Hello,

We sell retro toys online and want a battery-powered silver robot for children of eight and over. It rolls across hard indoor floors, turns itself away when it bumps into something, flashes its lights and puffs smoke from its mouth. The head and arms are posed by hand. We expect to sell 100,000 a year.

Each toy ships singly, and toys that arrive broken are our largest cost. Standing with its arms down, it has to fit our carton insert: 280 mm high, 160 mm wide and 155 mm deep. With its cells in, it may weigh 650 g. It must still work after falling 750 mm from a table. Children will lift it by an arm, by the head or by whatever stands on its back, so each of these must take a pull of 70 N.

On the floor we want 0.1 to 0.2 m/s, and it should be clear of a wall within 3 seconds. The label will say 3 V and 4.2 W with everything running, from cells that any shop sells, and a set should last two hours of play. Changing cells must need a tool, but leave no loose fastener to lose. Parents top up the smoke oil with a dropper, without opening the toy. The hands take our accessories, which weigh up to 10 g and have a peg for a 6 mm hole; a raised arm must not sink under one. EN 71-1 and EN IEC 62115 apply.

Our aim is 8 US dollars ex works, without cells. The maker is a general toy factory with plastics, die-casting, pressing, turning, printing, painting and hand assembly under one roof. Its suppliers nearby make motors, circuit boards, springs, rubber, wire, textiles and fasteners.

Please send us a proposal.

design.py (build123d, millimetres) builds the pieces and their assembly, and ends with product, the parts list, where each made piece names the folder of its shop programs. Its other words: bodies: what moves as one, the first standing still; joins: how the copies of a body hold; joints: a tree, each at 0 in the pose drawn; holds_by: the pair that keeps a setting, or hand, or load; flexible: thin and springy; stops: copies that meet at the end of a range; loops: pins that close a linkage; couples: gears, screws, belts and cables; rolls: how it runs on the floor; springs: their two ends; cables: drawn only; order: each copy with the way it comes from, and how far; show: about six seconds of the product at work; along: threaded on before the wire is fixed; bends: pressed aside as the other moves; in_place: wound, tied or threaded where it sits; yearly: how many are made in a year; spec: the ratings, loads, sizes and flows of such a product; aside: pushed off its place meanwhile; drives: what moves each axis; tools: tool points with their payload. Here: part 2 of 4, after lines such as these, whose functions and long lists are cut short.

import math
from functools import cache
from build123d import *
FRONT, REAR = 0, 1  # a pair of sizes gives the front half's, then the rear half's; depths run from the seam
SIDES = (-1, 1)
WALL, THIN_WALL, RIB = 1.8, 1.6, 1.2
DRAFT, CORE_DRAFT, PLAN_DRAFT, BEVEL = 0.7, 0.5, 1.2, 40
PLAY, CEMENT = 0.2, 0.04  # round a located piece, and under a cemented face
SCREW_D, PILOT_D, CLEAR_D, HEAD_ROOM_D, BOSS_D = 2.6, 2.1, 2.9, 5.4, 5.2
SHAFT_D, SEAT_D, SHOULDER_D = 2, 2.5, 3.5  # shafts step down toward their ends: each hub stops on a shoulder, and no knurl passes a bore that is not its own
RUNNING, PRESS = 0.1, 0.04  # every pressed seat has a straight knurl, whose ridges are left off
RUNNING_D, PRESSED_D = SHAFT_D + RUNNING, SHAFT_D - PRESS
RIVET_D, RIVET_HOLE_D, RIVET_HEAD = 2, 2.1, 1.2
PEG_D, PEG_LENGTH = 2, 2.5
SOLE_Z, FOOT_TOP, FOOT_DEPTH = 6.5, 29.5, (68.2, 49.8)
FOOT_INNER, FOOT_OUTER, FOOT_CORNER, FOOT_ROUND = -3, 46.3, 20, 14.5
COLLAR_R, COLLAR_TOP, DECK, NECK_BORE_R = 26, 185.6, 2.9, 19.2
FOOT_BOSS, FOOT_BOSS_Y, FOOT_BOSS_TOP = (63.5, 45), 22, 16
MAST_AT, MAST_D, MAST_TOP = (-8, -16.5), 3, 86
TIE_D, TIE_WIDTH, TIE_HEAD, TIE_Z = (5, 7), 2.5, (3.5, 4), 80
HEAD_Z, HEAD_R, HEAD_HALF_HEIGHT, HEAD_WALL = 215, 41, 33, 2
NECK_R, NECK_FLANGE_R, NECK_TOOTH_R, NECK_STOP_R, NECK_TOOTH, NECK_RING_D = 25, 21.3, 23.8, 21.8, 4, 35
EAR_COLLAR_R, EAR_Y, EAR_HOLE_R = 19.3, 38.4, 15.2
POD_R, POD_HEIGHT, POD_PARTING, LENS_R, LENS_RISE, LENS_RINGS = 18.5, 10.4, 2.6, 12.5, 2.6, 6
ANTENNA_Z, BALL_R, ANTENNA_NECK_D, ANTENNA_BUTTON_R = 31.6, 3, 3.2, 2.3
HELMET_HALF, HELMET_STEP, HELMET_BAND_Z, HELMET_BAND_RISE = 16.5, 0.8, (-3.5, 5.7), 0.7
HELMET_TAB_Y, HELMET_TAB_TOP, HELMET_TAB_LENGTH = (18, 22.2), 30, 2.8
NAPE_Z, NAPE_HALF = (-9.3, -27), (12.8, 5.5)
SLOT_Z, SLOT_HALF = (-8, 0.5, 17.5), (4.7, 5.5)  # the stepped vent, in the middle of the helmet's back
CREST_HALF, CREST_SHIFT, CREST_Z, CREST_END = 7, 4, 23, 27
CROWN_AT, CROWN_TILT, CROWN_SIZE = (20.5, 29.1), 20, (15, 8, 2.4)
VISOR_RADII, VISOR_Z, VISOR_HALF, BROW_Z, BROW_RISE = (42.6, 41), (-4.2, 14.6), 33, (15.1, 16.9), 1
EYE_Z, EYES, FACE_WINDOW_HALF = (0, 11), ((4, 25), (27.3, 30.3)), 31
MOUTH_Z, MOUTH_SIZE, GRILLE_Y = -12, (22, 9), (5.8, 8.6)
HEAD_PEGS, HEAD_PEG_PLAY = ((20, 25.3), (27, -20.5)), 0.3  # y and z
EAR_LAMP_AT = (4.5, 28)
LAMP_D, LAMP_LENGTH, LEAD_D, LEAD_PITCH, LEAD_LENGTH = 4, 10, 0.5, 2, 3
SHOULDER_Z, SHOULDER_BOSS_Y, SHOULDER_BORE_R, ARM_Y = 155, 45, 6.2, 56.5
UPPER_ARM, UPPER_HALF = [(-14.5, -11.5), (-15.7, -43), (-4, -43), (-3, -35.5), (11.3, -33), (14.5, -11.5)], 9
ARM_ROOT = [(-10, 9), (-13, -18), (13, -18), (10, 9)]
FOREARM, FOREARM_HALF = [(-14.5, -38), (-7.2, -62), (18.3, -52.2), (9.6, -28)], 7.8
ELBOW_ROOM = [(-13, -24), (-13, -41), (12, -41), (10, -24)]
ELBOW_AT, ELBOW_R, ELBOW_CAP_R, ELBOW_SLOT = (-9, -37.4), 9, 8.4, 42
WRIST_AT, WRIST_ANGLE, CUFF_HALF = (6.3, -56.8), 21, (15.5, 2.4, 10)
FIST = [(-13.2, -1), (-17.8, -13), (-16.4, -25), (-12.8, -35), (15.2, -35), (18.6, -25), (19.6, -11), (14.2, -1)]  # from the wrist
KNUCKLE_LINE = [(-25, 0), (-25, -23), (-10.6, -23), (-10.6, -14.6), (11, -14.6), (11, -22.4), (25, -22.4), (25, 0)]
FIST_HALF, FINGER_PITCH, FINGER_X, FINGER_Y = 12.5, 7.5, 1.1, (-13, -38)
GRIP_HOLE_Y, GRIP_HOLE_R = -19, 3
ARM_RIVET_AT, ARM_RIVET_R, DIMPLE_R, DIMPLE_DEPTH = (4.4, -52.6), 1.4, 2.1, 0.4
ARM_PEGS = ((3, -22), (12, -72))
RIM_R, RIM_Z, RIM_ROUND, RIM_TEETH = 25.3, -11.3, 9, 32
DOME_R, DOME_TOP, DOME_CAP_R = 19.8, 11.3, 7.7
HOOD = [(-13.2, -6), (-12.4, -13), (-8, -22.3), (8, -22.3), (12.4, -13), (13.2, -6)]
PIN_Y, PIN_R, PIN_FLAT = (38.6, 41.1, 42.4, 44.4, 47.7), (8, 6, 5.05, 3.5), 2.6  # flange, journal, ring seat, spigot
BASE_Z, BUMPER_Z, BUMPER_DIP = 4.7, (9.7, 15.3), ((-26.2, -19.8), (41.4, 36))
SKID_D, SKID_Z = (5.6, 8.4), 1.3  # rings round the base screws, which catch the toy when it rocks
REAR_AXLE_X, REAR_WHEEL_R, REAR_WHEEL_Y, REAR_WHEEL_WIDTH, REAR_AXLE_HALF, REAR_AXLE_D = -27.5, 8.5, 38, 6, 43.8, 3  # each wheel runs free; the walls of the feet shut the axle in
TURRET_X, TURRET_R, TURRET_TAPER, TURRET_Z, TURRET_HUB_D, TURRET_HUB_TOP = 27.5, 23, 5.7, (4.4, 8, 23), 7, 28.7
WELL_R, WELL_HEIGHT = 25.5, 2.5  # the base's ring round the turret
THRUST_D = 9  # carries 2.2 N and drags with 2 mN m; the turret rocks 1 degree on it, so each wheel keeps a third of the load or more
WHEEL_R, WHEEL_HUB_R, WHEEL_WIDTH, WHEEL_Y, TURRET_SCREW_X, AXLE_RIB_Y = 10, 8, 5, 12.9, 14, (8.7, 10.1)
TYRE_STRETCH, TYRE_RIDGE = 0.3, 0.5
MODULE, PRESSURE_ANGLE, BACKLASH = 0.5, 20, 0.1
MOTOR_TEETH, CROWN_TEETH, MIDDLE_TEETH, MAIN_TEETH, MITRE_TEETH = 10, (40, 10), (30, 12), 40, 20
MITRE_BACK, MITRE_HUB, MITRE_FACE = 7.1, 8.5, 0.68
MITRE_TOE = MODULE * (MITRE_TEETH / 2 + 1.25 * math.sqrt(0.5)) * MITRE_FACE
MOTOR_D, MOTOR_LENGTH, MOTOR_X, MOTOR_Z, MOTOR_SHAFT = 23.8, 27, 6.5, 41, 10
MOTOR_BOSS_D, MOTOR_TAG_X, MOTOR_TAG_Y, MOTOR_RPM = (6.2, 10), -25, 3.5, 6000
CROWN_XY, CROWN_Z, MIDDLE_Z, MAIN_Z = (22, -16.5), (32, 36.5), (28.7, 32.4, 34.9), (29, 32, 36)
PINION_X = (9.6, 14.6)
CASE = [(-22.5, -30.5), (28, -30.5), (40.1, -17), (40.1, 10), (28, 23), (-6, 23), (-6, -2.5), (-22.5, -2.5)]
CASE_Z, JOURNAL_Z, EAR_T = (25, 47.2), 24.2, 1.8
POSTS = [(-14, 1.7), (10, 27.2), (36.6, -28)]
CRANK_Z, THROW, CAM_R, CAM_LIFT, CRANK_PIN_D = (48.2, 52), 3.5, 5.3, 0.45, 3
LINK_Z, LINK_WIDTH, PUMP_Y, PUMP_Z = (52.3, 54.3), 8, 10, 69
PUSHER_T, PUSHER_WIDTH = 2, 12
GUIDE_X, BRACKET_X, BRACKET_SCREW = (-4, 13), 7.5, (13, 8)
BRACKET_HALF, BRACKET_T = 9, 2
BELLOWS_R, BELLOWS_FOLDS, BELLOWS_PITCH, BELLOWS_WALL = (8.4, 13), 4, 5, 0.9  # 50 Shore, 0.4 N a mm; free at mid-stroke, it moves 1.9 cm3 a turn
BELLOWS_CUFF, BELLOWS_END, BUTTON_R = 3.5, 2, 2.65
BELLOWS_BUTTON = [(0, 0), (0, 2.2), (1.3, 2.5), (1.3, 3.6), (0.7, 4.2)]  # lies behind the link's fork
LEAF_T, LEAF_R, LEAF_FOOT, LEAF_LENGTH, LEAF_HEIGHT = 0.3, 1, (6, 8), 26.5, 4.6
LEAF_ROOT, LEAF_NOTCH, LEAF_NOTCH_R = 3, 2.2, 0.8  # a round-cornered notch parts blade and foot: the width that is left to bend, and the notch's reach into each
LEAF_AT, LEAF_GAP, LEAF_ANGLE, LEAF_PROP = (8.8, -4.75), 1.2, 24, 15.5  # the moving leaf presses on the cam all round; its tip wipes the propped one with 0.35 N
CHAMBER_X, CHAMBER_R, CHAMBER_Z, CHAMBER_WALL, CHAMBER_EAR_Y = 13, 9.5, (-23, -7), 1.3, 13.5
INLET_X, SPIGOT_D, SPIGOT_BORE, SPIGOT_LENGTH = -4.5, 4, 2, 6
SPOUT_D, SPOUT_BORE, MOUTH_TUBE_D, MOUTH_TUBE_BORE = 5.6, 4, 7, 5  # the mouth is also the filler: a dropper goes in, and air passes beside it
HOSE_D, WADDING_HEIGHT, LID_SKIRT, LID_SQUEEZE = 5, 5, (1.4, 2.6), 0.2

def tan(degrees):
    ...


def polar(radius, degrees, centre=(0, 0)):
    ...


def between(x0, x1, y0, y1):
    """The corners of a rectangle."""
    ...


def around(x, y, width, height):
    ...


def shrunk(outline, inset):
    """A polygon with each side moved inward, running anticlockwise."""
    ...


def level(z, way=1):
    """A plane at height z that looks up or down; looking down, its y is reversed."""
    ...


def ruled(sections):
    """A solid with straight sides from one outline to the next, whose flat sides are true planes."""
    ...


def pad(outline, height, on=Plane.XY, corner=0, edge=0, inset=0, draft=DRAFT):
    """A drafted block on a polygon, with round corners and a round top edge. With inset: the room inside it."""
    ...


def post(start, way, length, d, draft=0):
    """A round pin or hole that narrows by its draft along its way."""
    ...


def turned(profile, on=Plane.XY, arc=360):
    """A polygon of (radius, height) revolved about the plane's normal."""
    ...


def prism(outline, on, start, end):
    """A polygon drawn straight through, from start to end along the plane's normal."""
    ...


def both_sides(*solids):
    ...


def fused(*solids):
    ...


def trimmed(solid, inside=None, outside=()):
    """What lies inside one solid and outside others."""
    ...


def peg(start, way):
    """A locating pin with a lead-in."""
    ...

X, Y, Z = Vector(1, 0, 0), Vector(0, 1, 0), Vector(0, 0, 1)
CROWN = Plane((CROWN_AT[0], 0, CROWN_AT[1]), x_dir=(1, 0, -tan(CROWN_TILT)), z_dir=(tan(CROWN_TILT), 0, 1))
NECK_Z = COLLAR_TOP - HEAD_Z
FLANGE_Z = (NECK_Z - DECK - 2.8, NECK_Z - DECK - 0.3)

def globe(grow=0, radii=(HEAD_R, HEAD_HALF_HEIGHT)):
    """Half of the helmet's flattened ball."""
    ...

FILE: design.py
def zone(outline, corner=0, draft=1):
    """An outline as seen from straight ahead, drawn through the shell."""
    return pad(outline, HEAD_R + 5, Plane.YZ, corner=corner, draft=draft)


def ear_barrel(radius, reach):
    """Half of a drum across the head, with slightly pointed ends."""
    return turned([(0, -reach - 0.5), (radius, -reach + 0.2), (radius, reach - 0.2), (0, reach + 0.5)], Plane((0, 0, 0), x_dir=X, z_dir=Y), arc=180)


def head_room(inset):
    bore = NECK_RING_D / 2 - inset * 0.9
    neck = turned([(0, FLANGE_Z[0] - 20), (bore, FLANGE_Z[0] - 20), (bore, NECK_Z + inset), (NECK_R - inset, NECK_Z + inset + 0.6), (NECK_R - inset, NECK_Z + 8), (0, NECK_Z + 8)], arc=180)
    return fused(globe(-inset), ear_barrel(EAR_COLLAR_R - inset * 0.8, EAR_Y - inset * 0.75), neck)


def ear_holes():
    """Each has a flat below, which keeps the antenna upright."""
    with BuildPart() as holes:
        with BuildSketch(Plane.XZ):
            Circle(EAR_HOLE_R)
            split(bisect_by=Plane.XZ.offset(EAR_HOLE_R - 1), keep=Keep.BOTTOM)
        extrude(amount=60, both=True)
        add(prism(between(-30, 30, -30, 30), Plane.XZ, -EAR_Y + 2, EAR_Y - 2), mode=Mode.SUBTRACT)
    return holes.part.solids()


def head_shell(outer, inner):
    z0, z1 = FLANGE_Z
    groove, land = NECK_RING_D / 2, NECK_BORE_R - PLAY
    neck = [(0, z0 - 0.9), (NECK_FLANGE_R, z0 + 0.2), (NECK_FLANGE_R, z1 - 0.15), (land, z1), (land, z1 + 0.55), (groove, z1 + 0.62), (groove, NECK_Z - 0.52), (land, NECK_Z - 0.45), (land, NECK_Z - 0.04),
            (NECK_R, NECK_Z + 0.35), (NECK_R, NECK_Z + 6), (0, NECK_Z + 6)]
    with BuildPart() as room:
        add(head_room(HEAD_WALL))
        bosses = [post((0, y, z), X, 25, PEG_D + 2.2, -DRAFT) for y, z in HEAD_PEGS]
        add([*both_sides(*bosses), *inner], mode=Mode.SUBTRACT)
    with BuildPart() as shell:
        add([globe(), ear_barrel(EAR_COLLAR_R, EAR_Y), turned(neck, arc=180), *outer])
        add(room.part, mode=Mode.SUBTRACT)
        add(list(ear_holes()), mode=Mode.SUBTRACT)
    return shell.part


def face_window(grow=0):
    outline = between(-FACE_WINDOW_HALF - grow, FACE_WINDOW_HALF + grow, EYE_Z[0] - 1.2 - grow, EYE_Z[1] + 1.2 + grow)
    return pad(outline, 35, Plane.YZ.offset(15), corner=2 + grow, draft=0)


@cache
def make_head_front():
    crest = trimmed(Pos(CREST_SHIFT, 0, -0.3) * globe(), pad(between(-CREST_HALF, CREST_HALF, CREST_Z, 40), CREST_END, Plane.YZ, draft=1))
    mouth = trimmed(globe(1), zone(around(0, MOUTH_Z - 0.5, MOUTH_SIZE[0] + 1.4, MOUTH_SIZE[1] + 1.4), corner=4))
    brow = trimmed(globe(BROW_RISE), zone(between(1 - VISOR_HALF, VISOR_HALF - 1, *BROW_Z), draft=CORE_DRAFT))
    stand_off = post((CHAMBER_X + EAR_T, CHAMBER_EAR_Y, MOUTH_Z), X, 25, BOSS_D - 0.4, -DRAFT)
    with BuildPart() as front:
        add(head_shell([crest, brow, mouth], both_sides(stand_off)))
        add(prism(between(-NECK_TOOTH / 2, NECK_TOOTH / 2, FLANGE_Z[0] + 0.25, FLANGE_Z[1] - 0.3), Plane.YZ, NECK_FLANGE_R - 1, NECK_TOOTH_R))
        add(both_sides(*(peg((0, y, z), -X) for y, z in HEAD_PEGS)))
        seat = pad(between(-CROWN_SIZE[0] / 2 - PLAY, 20, -CROWN_SIZE[1] / 2 - PLAY, CROWN_SIZE[1] / 2 + PLAY), 5, CROWN, draft=-5)
        grille = trimmed(Compound([zone(around(s * y, MOUTH_Z - 0.5, 1.4, MOUTH_SIZE[1] - 3), draft=0) for s in SIDES for y in GRILLE_Y]), outside=[globe(0.3)])
        pilot = post((CHAMBER_X + EAR_T, CHAMBER_EAR_Y, MOUTH_Z), X, 16, PILOT_D, CORE_DRAFT)
        add([seat, grille, face_window(), post((30, 0, MOUTH_Z), X, 15, MOUTH_TUBE_D), *both_sides(pilot)], mode=Mode.SUBTRACT)
    return front.part


@cache
def make_head_rear():
    band = trimmed(globe(HELMET_BAND_RISE), zone(between(1 - EAR_Y, EAR_Y - 1, *HELMET_BAND_Z)))
    (top, bottom), (wide, narrow) = NAPE_Z, NAPE_HALF
    nape = trimmed(globe(1), zone([(-wide, top), (-narrow, bottom), (narrow, bottom), (wide, top)], draft=0.5))
    x, y = EAR_LAMP_AT
    clip = pad(around(y, 0, RIB, 8), 30, Plane.YZ.offset(x - 3), draft=-0.5)
    with BuildPart() as rear:
        tab = pad(between(*HELMET_TAB_Y, HELMET_TAB_TOP - 3, HELMET_TAB_TOP), HELMET_TAB_LENGTH, Plane.YZ, draft=3)
        add(head_shell([band, nape, *both_sides(tab)], both_sides(clip)))
        panel = trimmed(zone(between(-HELMET_HALF + 0.4, HELMET_HALF - 0.4, top + 0.2, 40), draft=-DRAFT), outside=[globe(-HELMET_STEP)])
        side = [(SLOT_HALF[0], SLOT_Z[0]), (SLOT_HALF[0], SLOT_Z[1]), (SLOT_HALF[1], SLOT_Z[1]), (SLOT_HALF[1], SLOT_Z[2])]
        slot = prism(side + [(-across, z) for across, z in side[::-1]], Plane.YZ, 25, 45)
        with BuildSketch(Plane.XZ, mode=Mode.PRIVATE) as notch, Locations((x - 2.5, 0)):
            SlotCenterToCenter(5, LAMP_D + 0.1)
        sockets = [post((0, *at), X, PEG_LENGTH + 1.5, PEG_D + HEAD_PEG_PLAY, CORE_DRAFT) for at in HEAD_PEGS]
        add([panel, slot, *both_sides(Solid.extrude(notch.sketch.face().translate(Y * (y - 2)), Y * 4), *sockets)], mode=Mode.SUBTRACT)
    return rear.part


@cache
def make_visor():
    with BuildPart() as visor:
        add(globe(0, VISOR_RADII))
        add(zone(between(-VISOR_HALF - 0.4, VISOR_HALF + 0.4, VISOR_Z[0] - 0.6, VISOR_Z[1] + 0.6), corner=3), mode=Mode.INTERSECT)
        add(globe(CEMENT), mode=Mode.SUBTRACT)
        add(both_sides(*(pad(between(*eye, *EYE_Z), 30, Plane.YZ.offset(18), corner=1.2, draft=-DRAFT) for eye in EYES)), mode=Mode.SUBTRACT)
    return visor.part


def make_eye_lens():
    with BuildPart() as lens:
        add(globe())
        add(face_window(-0.1), mode=Mode.INTERSECT)
        add(globe(-1.4), mode=Mode.SUBTRACT)
    return lens.part


def make_crown():
    length, width, height = CROWN_SIZE
    with BuildPart() as crown:
        add(pad(around(0, 0, length, width), height, corner=1.2, edge=0.9, draft=4))
        add([prism([(x - 0.4, height - 0.8), (x + 0.4, height - 0.8), (x + 0.8, height + 0.2), (x - 0.8, height + 0.2)], Plane.XZ, -width, width) for x in (1, 3.2, 5.4)], mode=Mode.SUBTRACT)
    return crown.part


def pod_groove():
    """Where the head's wall lies between the pod and its flange."""
    with BuildPart() as groove:
        with BuildSketch():
            Circle(POD_R + 5)
            with BuildSketch(mode=Mode.SUBTRACT):
                Circle(EAR_HOLE_R - 0.15)
                split(bisect_by=Plane.XZ.offset(EAR_HOLE_R - 1.15), keep=Keep.BOTTOM)
        extrude(amount=-1.8)
    return groove.part


def make_ear_pod():
    """Along z from the head's ear collar; the antenna points to +y."""
    bore = EAR_HOLE_R - 2.4
    with BuildPart() as pod:
        with BuildSketch(Plane.XZ):
            with BuildLine():
                Polyline((POD_R - 0.7, POD_PARTING), (POD_R, POD_PARTING - 0.01), (POD_R - 0.04, 0), (EAR_HOLE_R + 1.3, 0), (EAR_HOLE_R + 1.3, -3), (bore, -3), (bore - 0.2, POD_HEIGHT - 3.6), (LENS_R - 1.6, POD_HEIGHT - 2.4),
                         (LENS_R - 1.6, POD_HEIGHT - 1), (LENS_R + 0.1, POD_HEIGHT - 1), (LENS_R + 0.1, POD_HEIGHT), (LENS_R + 0.7, POD_HEIGHT))
                RadiusArc((LENS_R + 0.7, POD_HEIGHT), (POD_R - 0.7, POD_PARTING), 11)
            make_face()
        revolve(axis=Axis.Z)
        add(pod_groove(), mode=Mode.SUBTRACT)
        mast = Plane((0, 0, POD_PARTING), x_dir=X, z_dir=Y)
        add(turned([(0, POD_R - 3), (3.6, POD_R - 3), (3.6, POD_R + 1.2), (0, POD_R + 1.2)], mast))
        add(prism(around(0, 0, 60, 60), Plane.XY, -1.8, 0) & pod_groove(), mode=Mode.SUBTRACT)
        add(post((0, 0, POD_PARTING), Y, POD_R + 3, ANTENNA_NECK_D - LID_SQUEEZE), mode=Mode.SUBTRACT)
    return pod.part


def make_antenna():
    """Soft, and drawn in its pod's place: the neck fills the pod's hole, and a button behind it holds."""
    mast = Plane((0, 0, POD_PARTING), x_dir=X, z_dir=Y)
    neck, back, face = ANTENNA_NECK_D / 2, EAR_HOLE_R - 2.9, POD_R + 1.2
    button = [(0, back - 2.6), (neck - 0.6, back - 2.6), (ANTENNA_BUTTON_R, back - 0.9), (ANTENNA_BUTTON_R, back)]
    with BuildPart() as antenna:
        add(turned([*button, (neck, back), (neck, face), (2.6, face), (1.7, ANTENNA_Z - 1), (0, ANTENNA_Z - 1)], mast))
        add(Solid.make_sphere(BALL_R, mast.offset(ANTENNA_Z), angle1=-90))
    return antenna.part


def make_ear_lens():
    """A shallow dome with raised rings."""
    sphere = (LENS_R**2 + LENS_RISE**2) / (2 * LENS_RISE)
    with BuildPart() as lens:
        with BuildSketch(Plane.XZ):
            with BuildLine():
                Polyline((0, 1 + LENS_RISE), (0, LENS_RISE - 0.6))
                RadiusArc((0, LENS_RISE - 0.6), (LENS_R - 1.8, 0), sphere)
                Polyline((LENS_R - 1.8, 0), (LENS_R, 0), (LENS_R, 1))
                RadiusArc((LENS_R, 1), (0, 1 + LENS_RISE), -sphere)
            make_face()
            radii = [LENS_R * (k + 1) / (LENS_RINGS + 1) for k in range(LENS_RINGS)]
            with Locations(*((r, 1 + LENS_RISE - sphere + math.sqrt(sphere**2 - r**2) - 0.25) for r in radii)):
                Circle(0.5)
        revolve(axis=Axis.Z)
    return lens.part


# Arms. The right outer and left inner halves are drawn along +z from the arm's seam; the left outer and right inner halves are these, mirrored.

WRIST = Plane((*WRIST_AT, 0), x_dir=(*polar(1, WRIST_ANGLE), 0))


def arm_form(inner, inset=0):
    fist = pad(FIST, FIST_HALF - 2, WRIST, corner=8, edge=5.5, inset=inset, draft=2)
    palm = trimmed(pad(shrunk(FIST, -0.4), FIST_HALF, WRIST, corner=9, edge=7, inset=inset, draft=2), pad(KNUCKLE_LINE, 20, WRIST, inset=inset, draft=3))
    parts = [pad(UPPER_ARM, UPPER_HALF, corner=0, edge=0, inset=inset, draft=2) if inset else upper_arm(), pad(FOREARM, FOREARM_HALF, corner=3.4, edge=2.8, inset=inset, draft=2), fist, palm]
    if inset:
        passages = [(around(0.5, 0, 24.6, 14), WRIST), (around(FINGER_X, FINGER_Y[1] + 8.6, 4 * FINGER_PITCH - 0.6, 12), WRIST), (ELBOW_ROOM, Plane.XY)]
        parts += [pad(outline, FOREARM_HALF - 0.2, on, corner=3.4, edge=2.8, inset=inset, draft=2) for outline, on in passages]
    if inner:
        parts.append(pad(ARM_ROOT, UPPER_HALF, corner=8, edge=1, inset=inset, draft=2))
    return fused(*parts)


def upper_arm():
    with BuildPart() as block:
        add(pad(UPPER_ARM, UPPER_HALF, draft=2))
        fillet(block.faces().sort_by(Axis.Z)[-1].edges(), 2)
    return block.part


def grip_hole():
    """Takes the peg of a toy pistol."""
    return WRIST.location * post((10, GRIP_HOLE_Y, 0), X, 20, 2 * GRIP_HOLE_R)


@cache
def finger(outer):
    """A curled finger with round flanks; the two outer ones are shorter."""
    root, tip = FINGER_Y[0], FINGER_Y[1] + 1.2 * outer
    with BuildPart() as digit:
        with BuildSketch(Plane.YZ) as side:
            Polygon((root, 0), (root, FIST_HALF - 0.4), (tip + 8, FIST_HALF - 0.1), (tip + 0.9, FIST_HALF - 4.4), (tip, 0), align=None)
            fillet(side.vertices().filter_by(lambda v: v.Y > 1 and v.X < root - 3), 4.5)
        extrude(amount=FINGER_PITCH / 2 + 0.55, both=True)
        draft(digit.faces().filter_by(Axis.X), Plane.XY, 1)
        fillet([e for e in digit.edges() if abs(e.center().X) > 1 and e.center().Z > 0.1 and e.center().Y < root - 1], 2.8)
    return digit.part.solid()


def arm_shell(inner, outer):
    with BuildPart() as room:
        add(arm_form(inner, THIN_WALL))
        add([post((*at, 0), Z, 15, PEG_D + 2.2, -DRAFT) for at in ARM_PEGS], mode=Mode.SUBTRACT)
    knuckles = pad(shrunk(KNUCKLE_LINE, -0.5), 20, WRIST, draft=-3)
    fingers = trimmed(fused(*(WRIST.location * Pos(FINGER_X + k * FINGER_PITCH, 0, 0) * finger(abs(k) > 1) for k in (-1.5, -0.5, 0.5, 1.5))), outside=[knuckles])
    cuff = pad(around(0, 0, 2 * CUFF_HALF[0], 2 * CUFF_HALF[1]), CUFF_HALF[2], WRIST, draft=2)
    cuff = cuff.fillet(1.8, cuff.edges().filter_by(lambda e: e.center().Z > 0.1))
    with BuildPart() as shell:
        add([arm_form(inner), cuff, *outer])
        add(fingers)
        add([room.part, grip_hole()], mode=Mode.SUBTRACT)
    return shell.part


@cache
def make_right_arm_outer():
    with BuildPart() as sinews:
        with BuildSketch(Plane.XY.offset(FOREARM_HALF - 0.3)):
            for start, middle, end in (((-7.6, -44), (-5.4, -52), (-1, -58.4)), ((-5, -44), (-3, -51.4), (1.4, -57.6)), ((-1.6, -40), (-0.6, -49.6), (3.4, -56.6))):
                SlotArc(Edge.make_three_point_arc(start, middle, end), 1.3)
        extrude(amount=0.9)
    rivet = Solid.make_sphere(ARM_RIVET_R, Plane((*ARM_RIVET_AT, FOREARM_HALF - DIMPLE_DEPTH), z_dir=X))
    dimple = post((*ARM_RIVET_AT, FOREARM_HALF), -Z, DIMPLE_DEPTH, 2 * DIMPLE_R, BEVEL)
    elbow = post((*ELBOW_AT, 0), Z, UPPER_HALF + 0.5, 2 * ELBOW_R, 2)
    with BuildPart() as arm:
        add(arm_shell(False, [elbow, *sinews.part.solids()]))
        add(dimple, mode=Mode.SUBTRACT)
        add(trimmed(rivet, post((*ARM_RIVET_AT, FOREARM_HALF - 1), Z, 4, 2 * DIMPLE_R)))
        holes = [post((*at, 0), Z, UPPER_HALF - 2, PEG_D + 0.1, CORE_DRAFT) for at in ARM_PEGS]
        add([*holes, post((*ELBOW_AT, 3), Z, 10, 4.1)], mode=Mode.SUBTRACT)
    return arm.part


def keyed(radius, flat, start, end, draft=0):
    """A round with one flat, toward -x."""
    return trimmed(post((0, 0, start), Z, end - start, 2 * radius, draft), pad(between(-flat, radius + 1, -radius - 1, radius + 1), end - start, level(start), draft=draft))


@cache
def make_left_arm_inner():
    top = ARM_Y - PIN_Y[3]
    thumb = pad([(3, -9), (15, -7), (16, -25), (9.5, -27)], FIST_HALF + 0.8, WRIST, corner=2.9, edge=2.2, draft=2)
    elbow = post((*ELBOW_AT, 0), Z, UPPER_HALF + 0.3, 2 * ELBOW_R, 2)
    collar = ARM_Y - SHOULDER_BOSS_Y - 0.15
    boss = turned([(0, UPPER_HALF - 1), (PIN_R[1] + 1, UPPER_HALF - 1), (PIN_R[1] + 0.9, collar), (PIN_R[1], collar), (PIN_R[1], top), (0, top)])
    with BuildPart() as arm:
        add(arm_shell(True, [elbow, thumb, boss]))
        add([peg((*at, 0), -Z) for at in ARM_PEGS])
        socket = keyed(PIN_R[3] + 0.04, PIN_FLAT + 0.04, ARM_Y - PIN_Y[4] - 0.1, top, -CORE_DRAFT)
        add([socket, post((0, 0, 0), Z, top, CLEAR_D)], mode=Mode.SUBTRACT)
    return arm.part


def make_left_arm_outer():
    with BuildPart() as arm:
        add(mirror(make_right_arm_outer(), Plane.XY, mode=Mode.PRIVATE))
    return arm.part


def make_right_arm_inner():
    with BuildPart() as arm:
        add(mirror(make_left_arm_inner(), Plane.XY, mode=Mode.PRIVATE))
    return arm.part


def dome_form(inset=0):
    with BuildPart() as dome:
        with BuildSketch(Plane.XZ):
            with BuildLine():
                edge, top = (DOME_R - inset, -2), (DOME_CAP_R, DOME_TOP - inset)
                Polyline(top, (0, top[1]), (0, RIM_Z), (edge[0] + 0.2, RIM_Z), edge)
                ThreePointArc(edge, (DOME_R - 3.4 - inset * 0.8, 6.6 - inset * 0.6), top)
            make_face()
        revolve(axis=Axis.Z)
        add(pad(HOOD, DOME_TOP - 0.3, corner=2.6, edge=1.8, inset=inset, draft=2))
    return dome.part


def rim_form(inset=0):
    with BuildPart() as rim:
        with BuildSketch(Plane.XZ):
            with Locations((RIM_R - RIM_ROUND, RIM_Z - 0.6)):
                Circle(RIM_ROUND - inset)
            split(bisect_by=Plane.XZ.offset(-RIM_Z), keep=Keep.BOTTOM)
        revolve(axis=Axis.Z)
    return rim.part


def arm_notch():
    """Where the upper arm leaves the dome."""
    (x, y), top = UPPER_ARM[-1], UPPER_HALF + 0.15
    return pad(between(-x - 0.9, x + 0.9, -40, y + 0.9), top - RIM_Z, level(RIM_Z), draft=1.9)


@cache
def make_shoulder_dome():
    flute = Solid.make_torus(RIM_ROUND + 0.2, 1.45, Plane((RIM_R - RIM_ROUND, 0, RIM_Z - 0.6), x_dir=-X, z_dir=Y))
    flute = trimmed(flute, prism(between(DOME_R - 1, RIM_R + 3, -3, 3), Plane.XY, RIM_Z - 0.3, 0))
    foot = -UPPER_HALF + THIN_WALL
    with BuildPart() as dome:
        add(rim_form())
        add([Rot(0, 0, 360 * (k + 0.5) / RIM_TEETH) * flute for k in range(RIM_TEETH)], mode=Mode.SUBTRACT)
        add(dome_form())
        with BuildSketch(Plane.XZ):
            with BuildLine():
                Polyline((0, DOME_TOP + 2.2), (0, DOME_TOP - 1), (DOME_CAP_R + 0.1, DOME_TOP - 1), (DOME_CAP_R - 0.1, DOME_TOP + 1))
                RadiusArc((DOME_CAP_R - 0.1, DOME_TOP + 1), (0, DOME_TOP + 2.2), -26)
            make_face()
        revolve(axis=Axis.Z)
        add([dome_form(THIN_WALL), rim_form(2.7), arm_notch(), prism(around(0, 0, 20, 2.8), Plane.XY, DOME_TOP + 0.5, DOME_TOP + 3)], mode=Mode.SUBTRACT)
        add(post((0, 0, foot), Z, DOME_TOP - 1 - foot, BOSS_D - 0.2, -DRAFT))
        add(post((0, 0, foot), Z, 16.5, PILOT_D, CORE_DRAFT), mode=Mode.SUBTRACT)
    return dome.part


def make_elbow_cap():
    with BuildPart() as cap:
        add(post((0, 0, 0), Z, 2.4, 2 * ELBOW_CAP_R, 3))
        fillet(cap.edges().sort_by(Axis.Z)[-1], 1)
        add(turned([(0, 0), (2, 0), (2, -2.2), (1.6, -2.6), (0, -2.6)]))
        add(prism(around(0, 0, 20, 1.3), Plane.XY, 1.7, 3), mode=Mode.SUBTRACT)
    return cap.part


def make_shoulder_pin():
    """Flange, journal, ring seat and keyed spigot, along z."""
    heights = [y - PIN_Y[0] for y in PIN_Y]
    with BuildPart() as pin:
        for radius, top in zip(PIN_R[:3], heights[1:]):
            Cylinder(radius, top, align=(Align.CENTER, Align.CENTER, Align.MIN))
        add(keyed(PIN_R[3], PIN_FLAT, 0, heights[4]))
        chamfer(pin.faces().sort_by(Axis.Z)[-1].edges(), 0.3)
        add([post((0, 0, 0), Z, heights[3] - 1.3, HEAD_ROOM_D + 1.2, 1), post((0, 0, 0), Z, heights[4], CLEAR_D)], mode=Mode.SUBTRACT)
    return pin.part


# Base and rear wheels


def sole(grow):
    """One foot in plan."""
    (front, rear), slope = FOOT_DEPTH, tan(DRAFT)
    outer = [(-rear, FOOT_OUTER - rear * slope), (0, FOOT_OUTER), (front, FOOT_OUTER - front * slope)]
    plan = Face(Wire.make_polygon(shrunk(outer + [(front, FOOT_INNER + 0.5), (-rear, FOOT_INNER + 0.5)], -grow)))
    return plan.fillet_2d(FOOT_CORNER + grow, [v for v in plan.vertices() if abs(v.X) > 1])


def base_form(inset=0):
    """The tray under both feet. With inset: the room inside it."""
    with BuildPart() as tray:
        add(Solid.extrude(sole(PLAY + WALL - inset).translate(Z * (BASE_Z + inset)), Z * (BUMPER_Z[1] - BASE_Z)))
        draft(tray.faces().sort_by(Axis.Z)[1:-1], Plane.XY.offset(SOLE_Z), -1)
        if not inset:
            split(bisect_by=Plane.XY.offset(BUMPER_Z[1]), keep=Keep.BOTTOM)
            fillet(tray.faces().sort_by(Axis.Z)[0].edges(), 1)
    return fused(*both_sides(tray.part.solid()))


def bumper_dip():
    (x0, x1), (x3, x2) = BUMPER_DIP
    (low, high) = BUMPER_Z
    return prism([(x0 - (x1 - x0), 2 * high - low), (x1, low), (x2, low), (x3 + (x3 - x2), 2 * high - low)], Plane.XZ, -60, 60)

def axle_holes():
    inner = REAR_WHEEL_Y - REAR_WHEEL_WIDTH / 2 - 3
    r = (REAR_AXLE_D + RUNNING) / 2
    return both_sides(turned([(0, inner), (r, inner), (r, FOOT_OUTER - 2), (r + 0.25, FOOT_OUTER - 1.5), (r + 0.25, 90), (0, 90)], Plane((REAR_AXLE_X, 0, REAR_WHEEL_R), z_dir=Y)))


def post_cores(grow=0):
    return [post((*at, BASE_Z), Z, MOTOR_Z - EAR_T - BASE_Z - 8.5, 4.4 + grow, 1.5) for at in POSTS]


BASE_SCREWS = [(x, s * FOOT_BOSS_Y) for x in (FOOT_BOSS[FRONT], -FOOT_BOSS[REAR]) for s in SIDES]


@cache
def make_base():
    """Only the bumper shows."""
    gap = REAR_WHEEL_WIDTH / 2 + 0.3
    with BuildPart() as base:
        add(base_form())
        add([base_form(WALL), bumper_dip()], mode=Mode.SUBTRACT)
        lugs = [pad(around(REAR_AXLE_X, REAR_WHEEL_Y + s * (gap + 0.9), 9, 1.8), 5, level(SOLE_Z), draft=1) for s in SIDES]
        posts = [post((*at, SOLE_Z), Z, MOTOR_Z - EAR_T - SOLE_Z, 6.8, 1.2) for at in POSTS]
        inner, outer = (d / 2 for d in SKID_D)
        skid = [(inner, BASE_Z), (inner + 0.1, SKID_Z), (outer - 0.4, SKID_Z), (outer - 0.1, SKID_Z + 0.4), (outer, BASE_Z)]
        add([turned(skid, Plane((*at, 0))) for at in BASE_SCREWS])
        add([*both_sides(*lugs), *posts, post((TURRET_X, 0, SOLE_Z), Z, WELL_HEIGHT, 2 * WELL_R, 1)])
        holes = [post((TURRET_X, 0, BASE_Z), Z, 6, 2 * TURRET_R + 2, -1), *axle_holes(), *post_cores()]
        holes += both_sides(prism(around(REAR_AXLE_X, REAR_WHEEL_Y, 2 * REAR_WHEEL_R + 1.4, 2 * gap), Plane.XY, 0, SOLE_Z + 1))
        holes += [post((*at, MOTOR_Z - EAR_T), -Z, 7, PILOT_D, CORE_DRAFT) for at in POSTS] + [post((*at, BASE_Z), Z, WALL, CLEAR_D) for at in BASE_SCREWS]
        add(holes, mode=Mode.SUBTRACT)
    return base.part


def bore(d, start, end, lead=0.25):
    """A shaft hole along z with a lead-in at each end."""
    return turned([(0, start), (d / 2 + lead, start), (d / 2, start + lead), (d / 2, end - lead), (d / 2 + lead, end), (0, end)])


def tyre_ridge(radius):
    return turned([(radius - TYRE_RIDGE, -3 * TYRE_RIDGE), (radius + TYRE_RIDGE, 0), (radius - TYRE_RIDGE, 3 * TYRE_RIDGE)])


def wheel(radius, width, hole, edge, ridge=False):
    """A hub and a rim on a web in the middle, along z; a ridge keeps a tyre on."""
    half = width / 2
    hub = max(2.3, hole / 2 + 1.2)
    dish = [(hub, half), (hub + 0.1, 0.8), (radius - 1.7, 0.8), (radius - 1.6, half)]
    with BuildPart() as disc:
        add(turned([(0, -half), (radius - half * tan(1), -half), (radius, 0), (radius - half * tan(1), half), (0, half)]))
        chamfer([e for e in disc.edges().filter_by(GeomType.CIRCLE) if abs(e.center().Z) > 1], edge)
        if ridge:
            add(tyre_ridge(radius))
        add([turned(dish), turned([(r, -z) for r, z in dish]), bore(hole, -half, half, 0.15)], mode=Mode.SUBTRACT)
    return disc.part


def make_rear_wheel():
    return wheel(REAR_WHEEL_R, REAR_WHEEL_WIDTH, REAR_AXLE_D + RUNNING, 0.7)


def make_drive_wheel():
    return wheel(WHEEL_HUB_R, WHEEL_WIDTH, PRESSED_D, 0.3, ridge=True)


def make_tyre():
    """Its bore is smaller than the wheel, onto which it is stretched."""
    with BuildPart() as tyre:
        with BuildSketch():
            Circle(WHEEL_R)
            Circle(WHEEL_HUB_R - TYRE_STRETCH, mode=Mode.SUBTRACT)
        extrude(amount=WHEEL_WIDTH / 2 - 0.2, both=True)
        fillet(tyre.edges().filter_by(GeomType.CIRCLE).group_by(SortBy.RADIUS)[-1], 0.8)
        add(tyre_ridge(WHEEL_HUB_R - TYRE_STRETCH), mode=Mode.SUBTRACT)
    return tyre.part


def shaft_profile(start, *steps):
    """Half the section of a shaft along z, with bevelled ends. steps: each diameter, and the height at which it ends."""
    ends = [start, *(end for _, end in steps)]
    side = [(d / 2, z) for (d, _), span in zip(steps, zip(ends, ends[1:])) for z in span]
    (r0, z0), (r1, z1) = side[0], side[-1]
    return [(0, z0), (r0 - 0.3, z0), (r0, z0 + 0.3), *side[1:-1], (r1, z1 - 0.3), (r1 - 0.3, z1), (0, z1)]


def shaft(sizes):
    """Cold-headed from wire."""
    with BuildPart() as wire:
        with BuildSketch(Plane.XZ):
            Polygon(*shaft_profile(*sizes), align=None)
        revolve(axis=Axis.Z)
    return wire.part


AXLE_HALF, AXLE_SHOULDER = WHEEL_Y + WHEEL_WIDTH / 2 + 0.1, WHEEL_Y - WHEEL_WIDTH / 2
REAR_AXLE = (-REAR_AXLE_HALF, (REAR_AXLE_D, REAR_AXLE_HALF))
DRIVE_AXLE = (-AXLE_HALF, (SHAFT_D, -AXLE_SHOULDER), (SEAT_D, MITRE_TOE - 1.2), (SHOULDER_D, MITRE_TOE), (SEAT_D, AXLE_SHOULDER), (SHAFT_D, AXLE_HALF))
MAIN_SHAFT = (WHEEL_R + 3, (SEAT_D, WHEEL_R + MITRE_HUB), (SHOULDER_D, MAIN_Z[0]), (SEAT_D, CRANK_Z[0]), (SHAFT_D, CRANK_Z[1] - PLAY))
CROWN_SHAFT = (CASE_Z[0] + 1.2, (SHAFT_D, CASE_Z[1] - 1.2))
GEAR_PIN = (CASE_Z[0] + PLAY, (SHAFT_D, MIDDLE_Z[0] - 0.1), (SEAT_D, MIDDLE_Z[2] + PLAY), (SHOULDER_D + 0.5, MIDDLE_Z[2] + 1))


def make_rear_axle():
    return shaft(REAR_AXLE)


def make_drive_axle():
    return shaft(DRIVE_AXLE)


def make_main_shaft():
    return shaft(MAIN_SHAFT)


def make_crown_shaft():
    return shaft(CROWN_SHAFT)


def make_gear_pin():
    return shaft(GEAR_PIN)


# Turret, about its own axis


def turret_form(inset=0):
    low, waist, top = TURRET_Z
    r = TURRET_R - inset
    return turned([(0, low - inset), (r, low - inset), (r - 0.1, waist - inset * 0.2), (r - TURRET_TAPER + inset * 0.3, top - inset), (0, top - inset)])


def axle_rib(start, way):
    """Both bearings of the drive axle, from the turret's roof or from its cover to the axle's middle."""
    outline = between(-3.5, 3.5, *AXLE_RIB_Y)
    return both_sides(pad(outline, abs(start - WHEEL_R), level(WHEEL_R, -way), draft=-0.5))


COVER_Z = (TURRET_Z[0] - 1.4, 7)


@cache
def make_turret():
    top = TURRET_Z[2]
    with BuildPart() as room:
        add(turret_form(THIN_WALL))
        bosses = [post((s * TURRET_SCREW_X, 0, COVER_Z[1]), Z, 16, BOSS_D - 0.2, -DRAFT) for s in SIDES]
        add([*bosses, *axle_rib(top, -1), post((0, 0, WHEEL_R + MITRE_HUB + PLAY), Z, 5, TURRET_HUB_D - 1)], mode=Mode.SUBTRACT)
    with BuildPart() as turret:
        add([turret_form(), post((0, 0, top), Z, TURRET_HUB_TOP - top, TURRET_HUB_D + 0.05, CORE_DRAFT)])
        chamfer(turret.edges().sort_by(Axis.Z)[-1], 0.4)
        add(post((0, 0, top), Z, JOURNAL_Z - top, THRUST_D))
        pilots = [post((s * TURRET_SCREW_X, 0, COVER_Z[1]), Z, 13, PILOT_D, CORE_DRAFT) for s in SIDES]
        add([room.part, *pilots, bore(SHOULDER_D + RUNNING, WHEEL_R + MITRE_HUB + PLAY, TURRET_HUB_TOP), post((0, -12, WHEEL_R), Y, 24, SEAT_D + RUNNING)], mode=Mode.SUBTRACT)
    return turret.part


def make_turret_cover():
    (low, seat), top = COVER_Z, TURRET_Z[0]
    with BuildPart() as cover:
        add(turned([(0, low), (TURRET_R - 1, low), (TURRET_R, top - 0.5), (TURRET_R, top), (0, top)]))
        add(turned([(TURRET_R - 3, top), (TURRET_R - THIN_WALL - 0.15, top), (TURRET_R - THIN_WALL - 0.15, top + 0.9), (TURRET_R - 2.1, top + 1.2), (TURRET_R - 3, top + 1.2)]))
        add([*axle_rib(top, 1), *(post((s * TURRET_SCREW_X, 0, top), Z, seat - top, HEAD_ROOM_D + 2.6, 1) for s in SIDES)])
        holes = both_sides(prism(between(-8.8, 8.8, AXLE_RIB_Y[1] + 0.1, AXLE_HALF + 0.2), Plane.XY, 0, top + 2))
        for s in SIDES:
            holes += [post((s * TURRET_SCREW_X, 0, low), Z, seat - low - 1.4, HEAD_ROOM_D), post((s * TURRET_SCREW_X, 0, low), Z, 5, CLEAR_D)]
        add([*holes, post((0, -12, WHEEL_R), Y, 24, SEAT_D + RUNNING)], mode=Mode.SUBTRACT)
    return cover.part


# Gears, module 0.5, each with a tooth on +x


def flank(teeth, radius):
    """Half the angle that a tooth fills at a radius, in degrees."""
    pitch, pressure = MODULE * teeth / 2, math.radians(PRESSURE_ANGLE)
    roll = math.acos(min(pitch * math.cos(pressure) / radius, 1))
    return math.degrees((math.pi * MODULE / 2 - BACKLASH / 2) / (2 * pitch) + math.tan(pressure) - pressure - math.tan(roll) + roll)


def spur(teeth, start, end):
    """An involute gear between two heights."""
    pitch = MODULE * teeth / 2
    root, tip = pitch - 1.25 * MODULE, pitch + MODULE
    low = max(root, pitch * math.cos(math.radians(PRESSURE_ANGLE)))
    radii, edges = (low, (low + tip) / 2, tip), []
    for k in range(teeth):
        at = 360 * k / teeth
        up, down = ([polar(r, at + s * flank(teeth, r)) for r in radii] for s in SIDES)
        feet = [polar(root, at + a) for a in (-flank(teeth, low), flank(teeth, low), 360 / teeth - flank(teeth, low))]
        edges += [Edge.make_three_point_arc(*up), Edge.make_line(up[2], down[2]), Edge.make_three_point_arc(*down[::-1]), Edge.make_line(feet[1], feet[2])]
        if low > root:
            edges += [Edge.make_line(feet[0], up[0]), Edge.make_line(down[0], feet[1])]
    return Solid.extrude(Face(Wire(edges)).translate(Z * start), Z * (end - start))


def make_motor_pinion():
    width = PINION_X[1] - PINION_X[0]
    with BuildPart() as pinion:
        add(spur(MOTOR_TEETH, 0, width))
        add(bore(PRESSED_D, 0, width, 0.15), mode=Mode.SUBTRACT)
    return pinion.part


CROWN_PITCH_Z = MOTOR_Z - MODULE * MOTOR_TEETH / 2
CROWN_HUB_TOP = MOTOR_Z + 1


def make_crown_gear():
    """A face gear above, for the motor's pinion, and a pinion below."""
    teeth, (low, disc) = CROWN_TEETH[0], CROWN_Z
    pitch, root, tip = MODULE * teeth / 2, CROWN_PITCH_Z - 1.25 * MODULE, CROWN_PITCH_Z + 0.8 * MODULE
    sections = []
    for r in (pitch - 0.3, pitch + 1.2):
        slope = math.tan(math.acos(pitch * math.cos(math.radians(PRESSURE_ANGLE)) / r))
        half = math.pi * MODULE / 4 - BACKLASH
        wide, narrow = half + slope * (CROWN_PITCH_Z - root), half - slope * (tip - CROWN_PITCH_Z)
        sections.append(Wire.make_polygon([(r, -wide, root), (r, wide, root), (r, narrow, tip), (r, -narrow, tip)]))
    tooth = Solid.make_loft(sections, ruled=True)
    with BuildPart() as gear:
        add([spur(CROWN_TEETH[1], low, disc), post((0, 0, disc), Z, root - disc, 2 * pitch + 2.6), post((0, 0, root), Z, CROWN_HUB_TOP - root, 4.6, 1)])
        with PolarLocations(0, teeth):
            add(tooth)
        add(bore(RUNNING_D, low, CROWN_HUB_TOP, 0.1), mode=Mode.SUBTRACT)
    return gear.part


def make_middle_gear():
    low, step, top = MIDDLE_Z
    with BuildPart() as gear:
        add([spur(MIDDLE_TEETH[1], low, step), spur(MIDDLE_TEETH[0], step, top)])
        add(bore(SEAT_D + RUNNING, low, top), mode=Mode.SUBTRACT)
    return gear.part


def make_main_gear():
    low, step, top = MAIN_Z
    with BuildPart() as gear:
        add([spur(MAIN_TEETH, low, step), post((0, 0, step), Z, top - step, 5, 1)])
        add([turned([(2.6, step), (2.7, step - 1.2), (7.8, step - 1.2), (7.9, step)]), bore(SEAT_D - PRESS, low, top)], mode=Mode.SUBTRACT)
    return gear.part


def make_mitre_gear():
    """The apex of its pitch cone is the origin, and its hub points to +z."""
    pitch, k = MODULE * MITRE_TEETH / 2, math.sqrt(0.5)
    virtual, back = MITRE_TEETH / k, pitch / k
    half = [(h, (back + h) * math.radians(flank(virtual, back + h)) - 0.02) for h in (-1.4 * MODULE, 0, MODULE)]
    left, right = ([Vector(pitch + h * k, s * w, pitch - h * k) for h, w in half] for s in SIDES)
    tooth = ruled([Wire.make_polygon([p * size for p in left + right[::-1]]) for size in (1.25, MITRE_FACE + 0.01)])
    rim, slope = pitch + MODULE * k, (pitch + 1.25 * MODULE * k) / (pitch - 1.25 * MODULE * k)
    toe = Vector(MITRE_TOE / slope, MITRE_TOE)
    with BuildPart() as gear:
        add(turned([(0, toe.Y), (toe.X, toe.Y), (rim + 1, (rim + 1) * slope), (0, (rim + 1) * slope)]))
        with PolarLocations(0, MITRE_TEETH):
            add(tooth)
        add(post((0, 0, 0), Z, MITRE_BACK, 2 * rim), mode=Mode.INTERSECT)
        add(post((0, 0, MITRE_BACK), Z, MITRE_HUB - MITRE_BACK, 4.8))
        add(bore(SEAT_D - PRESS, toe.Y, MITRE_HUB), mode=Mode.SUBTRACT)
    return gear.part


def middle_axis():
    """At its centre distances from the main gear and from the crown gear's pinion."""
    a, b = MODULE * (MAIN_TEETH + MIDDLE_TEETH[1]) / 2, MODULE * (MIDDLE_TEETH[0] + CROWN_TEETH[1]) / 2
    dx, dy = CROWN_XY[0] - TURRET_X, CROWN_XY[1]
    span = math.hypot(dx, dy)
    return polar(a, math.degrees(math.atan2(dy, dx) - math.acos((a * a + span * span - b * b) / (2 * a * span))), (TURRET_X, 0))


def meshed(centre, teeth, mate, mate_teeth, mate_angle):
    """The angle at which a gear's teeth stand in the gaps of its mate."""
    line = math.degrees(math.atan2(centre[1] - mate[1], centre[0] - mate[0]))
    return line + 180 + 180 / teeth + (line - mate_angle) * mate_teeth / teeth


MAIN_XY, MIDDLE_XY = (TURRET_X, 0), middle_axis()
MIDDLE_ANGLE = meshed(MIDDLE_XY, MIDDLE_TEETH[0], CROWN_XY, CROWN_TEETH[1], 0)
MAIN_ANGLE = meshed(MAIN_XY, MAIN_TEETH, MIDDLE_XY, MIDDLE_TEETH[1], MIDDLE_ANGLE)


# Gearbox, split along the motor's axis

MOTOR_WAY = Plane((MOTOR_X, CROWN_XY[1], MOTOR_Z), x_dir=Y, z_dir=X)
MOTOR_BAY = between(CASE[0][0], MOTOR_X + THIN_WALL, CASE[0][1], CASE[-1][1])


def motor_seat():
    front, rear = MOTOR_BOSS_D
    back = -MOTOR_LENGTH - 0.1
    return turned([(0, back - 4), (rear / 2 + 0.1, back - 4), (rear / 2 + 0.1, back), (MOTOR_D / 2, back), (MOTOR_D / 2, 0.05), (front / 2 + 0.05, 0.05), (front / 2 + 0.05, 3), (0, 3)], MOTOR_WAY)


def cradles(way):
    """The bulkhead in front of the motor, and two ribs round its can."""
    y0, y1 = CASE[0][1], CASE[-1][1] + 1
    return [pad(between(x, x + t, way * y0, way * y1), 16, level(MOTOR_Z, way), draft=-0.5) for x, t in ((MOTOR_X + 0.2, 1.2), (MOTOR_X - 6, 1), (MOTOR_X - 18, 1))]


def ears(way):
    out = []
    for x, y in POSTS:
        near = min(Wire.make_polygon(CASE).edges(), key=lambda e: e.distance_to((x, y, 0)))
        foot = near.closest_points((x, y, 0))[0]
        with BuildSketch(mode=Mode.PRIVATE) as ear:
            SlotArc(Edge.make_line((x, y), foot), 6.2)
        out.append(Solid.extrude(ear.sketch.face().translate(Z * MOTOR_Z), Z * way * EAR_T))
    return out


def tray_form(inset=0):
    return pad([(x, -y) for x, y in CASE], MOTOR_Z - CASE_Z[0], level(MOTOR_Z, -1), inset=inset)


def lid_form(inset=0):
    hump = trimmed(post(MOTOR_WAY.origin + X * 5, -X, 40, MOTOR_D + 4 - 2 * inset), pad(MOTOR_BAY, 20, level(MOTOR_Z), inset=inset))
    return fused(pad(CASE, CASE_Z[1] - MOTOR_Z, level(MOTOR_Z), inset=inset), hump)


LID_PEGS = ((CASE[4][0] - 1, CASE[4][1] - 2.6), (MOTOR_X + 4.4, CASE[0][1] + 2.6))


@cache
def make_gearbox_tray():
    floor = CASE_Z[0] + THIN_WALL
    with BuildPart() as room:
        add(tray_form(THIN_WALL))
        bosses = [post((*at, top - 0.1), -Z, 8, d, -1) for at, top, d in ((MAIN_XY, TURRET_HUB_TOP - 0.1, TURRET_HUB_D + 3.6), (MIDDLE_XY, MIDDLE_Z[0], 5), (CROWN_XY, CROWN_Z[0], 4.4))]
        add([*bosses, *cradles(-1), *(post((*at, MOTOR_Z), -Z, 16, 3.8, -CORE_DRAFT) for at in LID_PEGS)], mode=Mode.SUBTRACT)
    with BuildPart() as tray:
        add([tray_form(), *ears(-1), post((*MAIN_XY, floor), -Z, floor - JOURNAL_Z, TURRET_HUB_D + 5, 1)])
        holes = [Pos(*MAIN_XY) * bore(TURRET_HUB_D + PLAY, JOURNAL_Z, TURRET_HUB_TOP - 0.2), Pos(*MIDDLE_XY) * bore(PRESSED_D, CASE_Z[0], MIDDLE_Z[0] - 0.1, 0.1), Pos(*CROWN_XY) * bore(PRESSED_D, CROWN_SHAFT[0], CROWN_Z[0] - 0.1, 0.02)]
        holes += [post((*at, MOTOR_Z), -Z, EAR_T, CLEAR_D) for at in POSTS] + [post((*at, MOTOR_Z), -Z, 12, PEG_D + 0.1, CORE_DRAFT) for at in LID_PEGS]
        add([room.part, motor_seat(), *holes], mode=Mode.SUBTRACT)
    return tray.part


def leaf_places():
    """The moving leaf lies along the cam; the fixed one slants toward its tip."""
    tip = (LEAF_AT[0] + LEAF_LENGTH - 0.5, LEAF_AT[1] - LEAF_GAP)
    return [Location((*LEAF_AT, CASE_Z[1])), Location((*polar(-LEAF_LENGTH, LEAF_ANGLE, tip), CASE_Z[1]), (0, 0, LEAF_ANGLE))]


LEAF_RIVET = Pos(LEAF_FOOT[0] / 2, -LEAF_FOOT[1] + 3.2, 0)
BRACKET_SCREWS = [(BRACKET_SCREW[0], PUMP_Y + s * BRACKET_SCREW[1]) for s in SIDES]
BRIDGE_Z = LINK_Z[1] + PLAY


def motor_key(grow=0):
    """The block on the motor's end cap that carries its tags."""
    return prism(around(MOTOR_X + MOTOR_TAG_X, CROWN_XY[1], 3.6 + 2 * grow, 10 + 2 * grow), Plane.XY, MOTOR_Z + 5, MOTOR_Z + MOTOR_D / 2 + 1.2 + 20 * grow)


@cache
def make_gearbox_lid():
    deck = CASE_Z[1]
    with BuildPart() as room:
        add(lid_form(THIN_WALL))
        bosses = [post((*at, CROWN_HUB_TOP + PLAY), Z, 6, 4.8, -1) for at in (MAIN_XY, CROWN_XY)]
        add([*bosses, *cradles(1), *(post((*at, MOTOR_Z), Z, 6, 3, -CORE_DRAFT) for at in LID_PEGS)], mode=Mode.SUBTRACT)
    with BuildPart() as lid:
        add([lid_form(), *ears(1), post((*MAIN_XY, deck), Z, CRANK_Z[0] - deck - PLAY, 4.8, 1)])
        add([pad(around(x, PUMP_Y, 1.6, LINK_WIDTH + 4), BRIDGE_Z - deck, level(deck)) for x in GUIDE_X])
        add([post((*at, deck), Z, BRIDGE_Z - deck, BOSS_D, DRAFT) for at in BRACKET_SCREWS])
        add([place * pad(between(0, LEAF_FOOT[0], -LEAF_FOOT[1] - 0.05, -LEAF_FOOT[1] - 1.05), 1, draft=0) for place in leaf_places()[1:]] + [leaf_places()[0] * pad(between(LEAF_FOOT[0] + 0.05, LEAF_FOOT[0] + 1.05, -1.5, -5.5), 1, draft=0)])
        add(leaf_places()[1] * pad(between(LEAF_PROP - 2, LEAF_PROP, -LEAF_T, -LEAF_T - 2), LEAF_HEIGHT - PLAY, draft=CORE_DRAFT))
        add(post((*MAST_AT, MOTOR_Z + MOTOR_D / 2 + 1), Z, MAST_TOP - MOTOR_Z - MOTOR_D / 2 - 1, MAST_D + (TIE_Z - MOTOR_Z - MOTOR_D / 2 - 1) * 2 * tan(CORE_DRAFT), CORE_DRAFT))  # leads the wires up, clear of crank and leaves
        holes = [Pos(*MAIN_XY) * bore(SEAT_D + RUNNING, CROWN_HUB_TOP + PLAY, CRANK_Z[0] - PLAY), Pos(*CROWN_XY) * bore(RUNNING_D, CROWN_HUB_TOP + PLAY, deck), motor_key(0.1)]
        holes += [post((*at, MOTOR_Z), Z, EAR_T, CLEAR_D) for at in POSTS] + [post((*at, BRIDGE_Z), -Z, 7.4, PILOT_D, CORE_DRAFT) for at in BRACKET_SCREWS]
        holes += [place * LEAF_RIVET * post((0, 0, 0), -Z, THIN_WALL, RIVET_HOLE_D) for place in leaf_places()]
        holes.append(prism(between(GUIDE_X[0] - 2, GUIDE_X[1] + 2, PUMP_Y - LINK_WIDTH / 2 - 0.1, PUMP_Y + LINK_WIDTH / 2 + 0.1), Plane.XY, LINK_Z[0] - 0.05, BRIDGE_Z + 1))
        add([room.part, motor_seat(), *holes], mode=Mode.SUBTRACT)
        add([peg((*at, MOTOR_Z), -Z) for at in LID_PEGS])
    return lid.part


# Smoke pump and flasher

BELLOWS_LENGTH = BELLOWS_CUFF + BELLOWS_FOLDS * BELLOWS_PITCH + BELLOWS_END
PUSHER_X = BRACKET_X - BELLOWS_LENGTH


def make_crank():
    """An eccentric for the flasher, with the pump's crank pin on it."""
    low, top = CRANK_Z
    with BuildPart() as crank:
        add(post((0, CAM_LIFT, low), Z, top - low, 2 * CAM_R, 0.5))
        add(post((0, THROW, top), Z, LINK_Z[1] + 0.6 - top, CRANK_PIN_D))
        chamfer(crank.edges().sort_by(Axis.Z)[-1], 0.3)
        add(bore(PRESSED_D, low, top, 0.1), mode=Mode.SUBTRACT)
    return crank.part


def make_pump_link():
    """A slotted head on the crank pin, a stem in the guide, and a fork that pushes and pulls the bellows by its button."""
    (low, top), half = LINK_Z, BUTTON_R + PLAY
    height, middle = PUMP_Z + 5 - top, PUSHER_X - PUSHER_T / 2
    with BuildPart() as link:
        with BuildSketch(Plane.XY.offset(low)):
            Polygon(*between(middle, TURRET_X, PUMP_Y - LINK_WIDTH / 2, PUMP_Y + LINK_WIDTH / 2), align=None)
            with Locations((middle, PUMP_Y)):
                RectangleRounded(PUSHER_T + 2, PUSHER_WIDTH + 1, 0.8)
            with Locations((TURRET_X, (PUMP_Y + LINK_WIDTH / 2 - THROW - 4) / 2)):
                RectangleRounded(CRANK_PIN_D + 4.4, PUMP_Y + LINK_WIDTH / 2 + THROW + 4, 2)
            with Locations((TURRET_X, 0)):
                SlotCenterToCenter(2 * THROW + 0.8, CRANK_PIN_D + PLAY, rotation=90, mode=Mode.SUBTRACT)
        extrude(amount=top - low)
        add(pad(around(middle, PUMP_Y, PUSHER_T + 0.2, PUSHER_WIDTH), height, level(top), draft=CORE_DRAFT))
        slot = [(PUMP_Y - half, PUMP_Z), (PUMP_Y + half, PUMP_Z), (PUMP_Y + half + 0.5, PUMP_Z + 6), (PUMP_Y - half - 0.5, PUMP_Z + 6)]
        add([post((middle - 2, PUMP_Y, PUMP_Z), X, 4, 2 * half), prism(slot, Plane.YZ, middle - 2, middle + 2)], mode=Mode.SUBTRACT)
    return link.part


def spigot(start, way, length, d=SPIGOT_D):
    """A hose or tube is stretched over it."""
    return turned([(0, 0), (d / 2, 0), (d / 2, length - 0.8), (d / 2 - 0.25, length), (0, length)], Plane(start, z_dir=way))


def make_pump_bracket():
    """Closes the link's guide. Its upright has a rim for the bellows' cuff behind, and a spigot for the hose in front."""
    top, rim, reach = BRIDGE_Z + THIN_WALL, BELLOWS_R[0] - BELLOWS_WALL - CEMENT, BELLOWS_CUFF - 0.5
    face = Plane((BRACKET_X, PUMP_Y, PUMP_Z), x_dir=Y, z_dir=X)
    with BuildPart() as bracket:
        with BuildSketch(Plane.XY.offset(BRIDGE_Z)):
            Polygon(*between(GUIDE_X[0] - 1, GUIDE_X[1], PUMP_Y - BRACKET_HALF, PUMP_Y + BRACKET_HALF), align=None)
            with Locations((BRACKET_SCREW[0], PUMP_Y)):
                SlotCenterToCenter(2 * BRACKET_SCREW[1], 6.4, rotation=90)
            with Locations(*BRACKET_SCREWS):
                Circle(CLEAR_D / 2, mode=Mode.SUBTRACT)
        extrude(amount=THIN_WALL)
        with BuildSketch(face):
            Circle(BRACKET_HALF)
            Rectangle(2 * BRACKET_HALF, PUMP_Z - top, align=(Align.CENTER, Align.MAX))
        extrude(amount=BRACKET_T)
        add(turned([(rim - 1.3, 0), (rim, 0), (rim, 0.4 - reach), (rim - 0.4, -reach), (rim - 1.2, -reach)], face))
        add(spigot(face.offset(BRACKET_T).origin, X, SPIGOT_LENGTH))
        add(post(face.origin, X, BRACKET_T + SPIGOT_LENGTH, SPIGOT_BORE), mode=Mode.SUBTRACT)
    return bracket.part


def bellows_form(inset=0):
    """Along z: the cuff opens at z = 0, and the folds and the closed end hang below. With inset: the core that it is moulded on."""
    (small, large), end = BELLOWS_R, BELLOWS_END - BELLOWS_LENGTH
    folds = [((small, large)[k % 2], -BELLOWS_CUFF - k * BELLOWS_PITCH / 2) for k in range(2 * BELLOWS_FOLDS + 1)]
    outline = [(-2, 20), (small, 20), *folds, (small, -BELLOWS_LENGTH - 2), (-2, -BELLOWS_LENGTH - 2)]
    with BuildPart() as form:
        with BuildSketch(Plane.XZ) as section:
            Polygon(*shrunk(outline, inset), align=None)
            fillet(section.vertices().filter_by(lambda v: v.X > small + 1), 1.2 - inset)
            fillet(section.vertices().filter_by(lambda v: 0 < v.X < small + 1 and end + 2 < v.Y < -BELLOWS_CUFF - 2), 0.5 + inset)
            split(bisect_by=Plane.YZ)
        revolve(axis=Axis.Z)
        split(bisect_by=Plane.XY.offset(end + 0.2 if inset else -BELLOWS_LENGTH))
    return form.part


def make_bellows():
    button = [(BUTTON_R + r, -BELLOWS_LENGTH - z) for r, z in BELLOWS_BUTTON]
    with BuildPart() as bellows:
        add([bellows_form(), turned([(0, button[0][1]), *button, (0, button[-1][1])])])
        add(bellows_form(BELLOWS_WALL), mode=Mode.SUBTRACT)
        split(bisect_by=Plane.XY, keep=Keep.BOTTOM)
    return bellows.part


def bent_strip(thickness, radius, steps, width, on):
    """A strip whose underside starts at the origin of the plane along +x. steps: a straight length, then the bend after it."""
    at, heading, faces = Vector(0, 0, 0), 0, []
    for length, bend in steps:
        along, across = Vector(*polar(1, heading)), Vector(*polar(1, heading + 90))
        faces.append(Face(Wire.make_polygon([at, at + along * length, at + along * length + across * thickness, at + across * thickness])))
        at += along * length
        if bend:
            pivot = Axis(at + across * (radius + thickness if bend > 0 else -radius), Z * bend)
            faces.append(Face.revolve(Edge.make_line(at, at + across * thickness), abs(bend), pivot))
            at, heading = Vector(Vertex(at).rotate(pivot, abs(bend))), heading + bend
    return fused(*(on.location * Solid.extrude(face, Z * width) for face in faces))


def make_flasher_leaf():
    """A riveted foot, and a springy blade that stands on edge along +x."""
    width, depth = LEAF_FOOT
    outer = LEAF_R + LEAF_T
    with BuildPart() as leaf:
        add(bent_strip(LEAF_T, LEAF_R, [(depth - outer, 90), (LEAF_HEIGHT - outer, 0)], LEAF_ROOT, Plane((0, -depth, 0), x_dir=Y, z_dir=X)))
        add(prism(between(LEAF_ROOT, LEAF_LENGTH, LEAF_NOTCH, LEAF_HEIGHT), Plane.XZ, 0, LEAF_T))
        add(prism(between(LEAF_ROOT, width, -depth, -LEAF_NOTCH), Plane.XY, 0, LEAF_T))
        corners = ((LEAF_ROOT, -LEAF_T / 2, LEAF_NOTCH), (LEAF_ROOT, -LEAF_NOTCH, LEAF_T / 2))
        fillet([leaf.edges().sort_by_distance(corner)[0] for corner in corners], LEAF_NOTCH_R)
        add(LEAF_RIVET * post((0, 0, 0), Z, 1, RIVET_HOLE_D), mode=Mode.SUBTRACT)
    return leaf.part
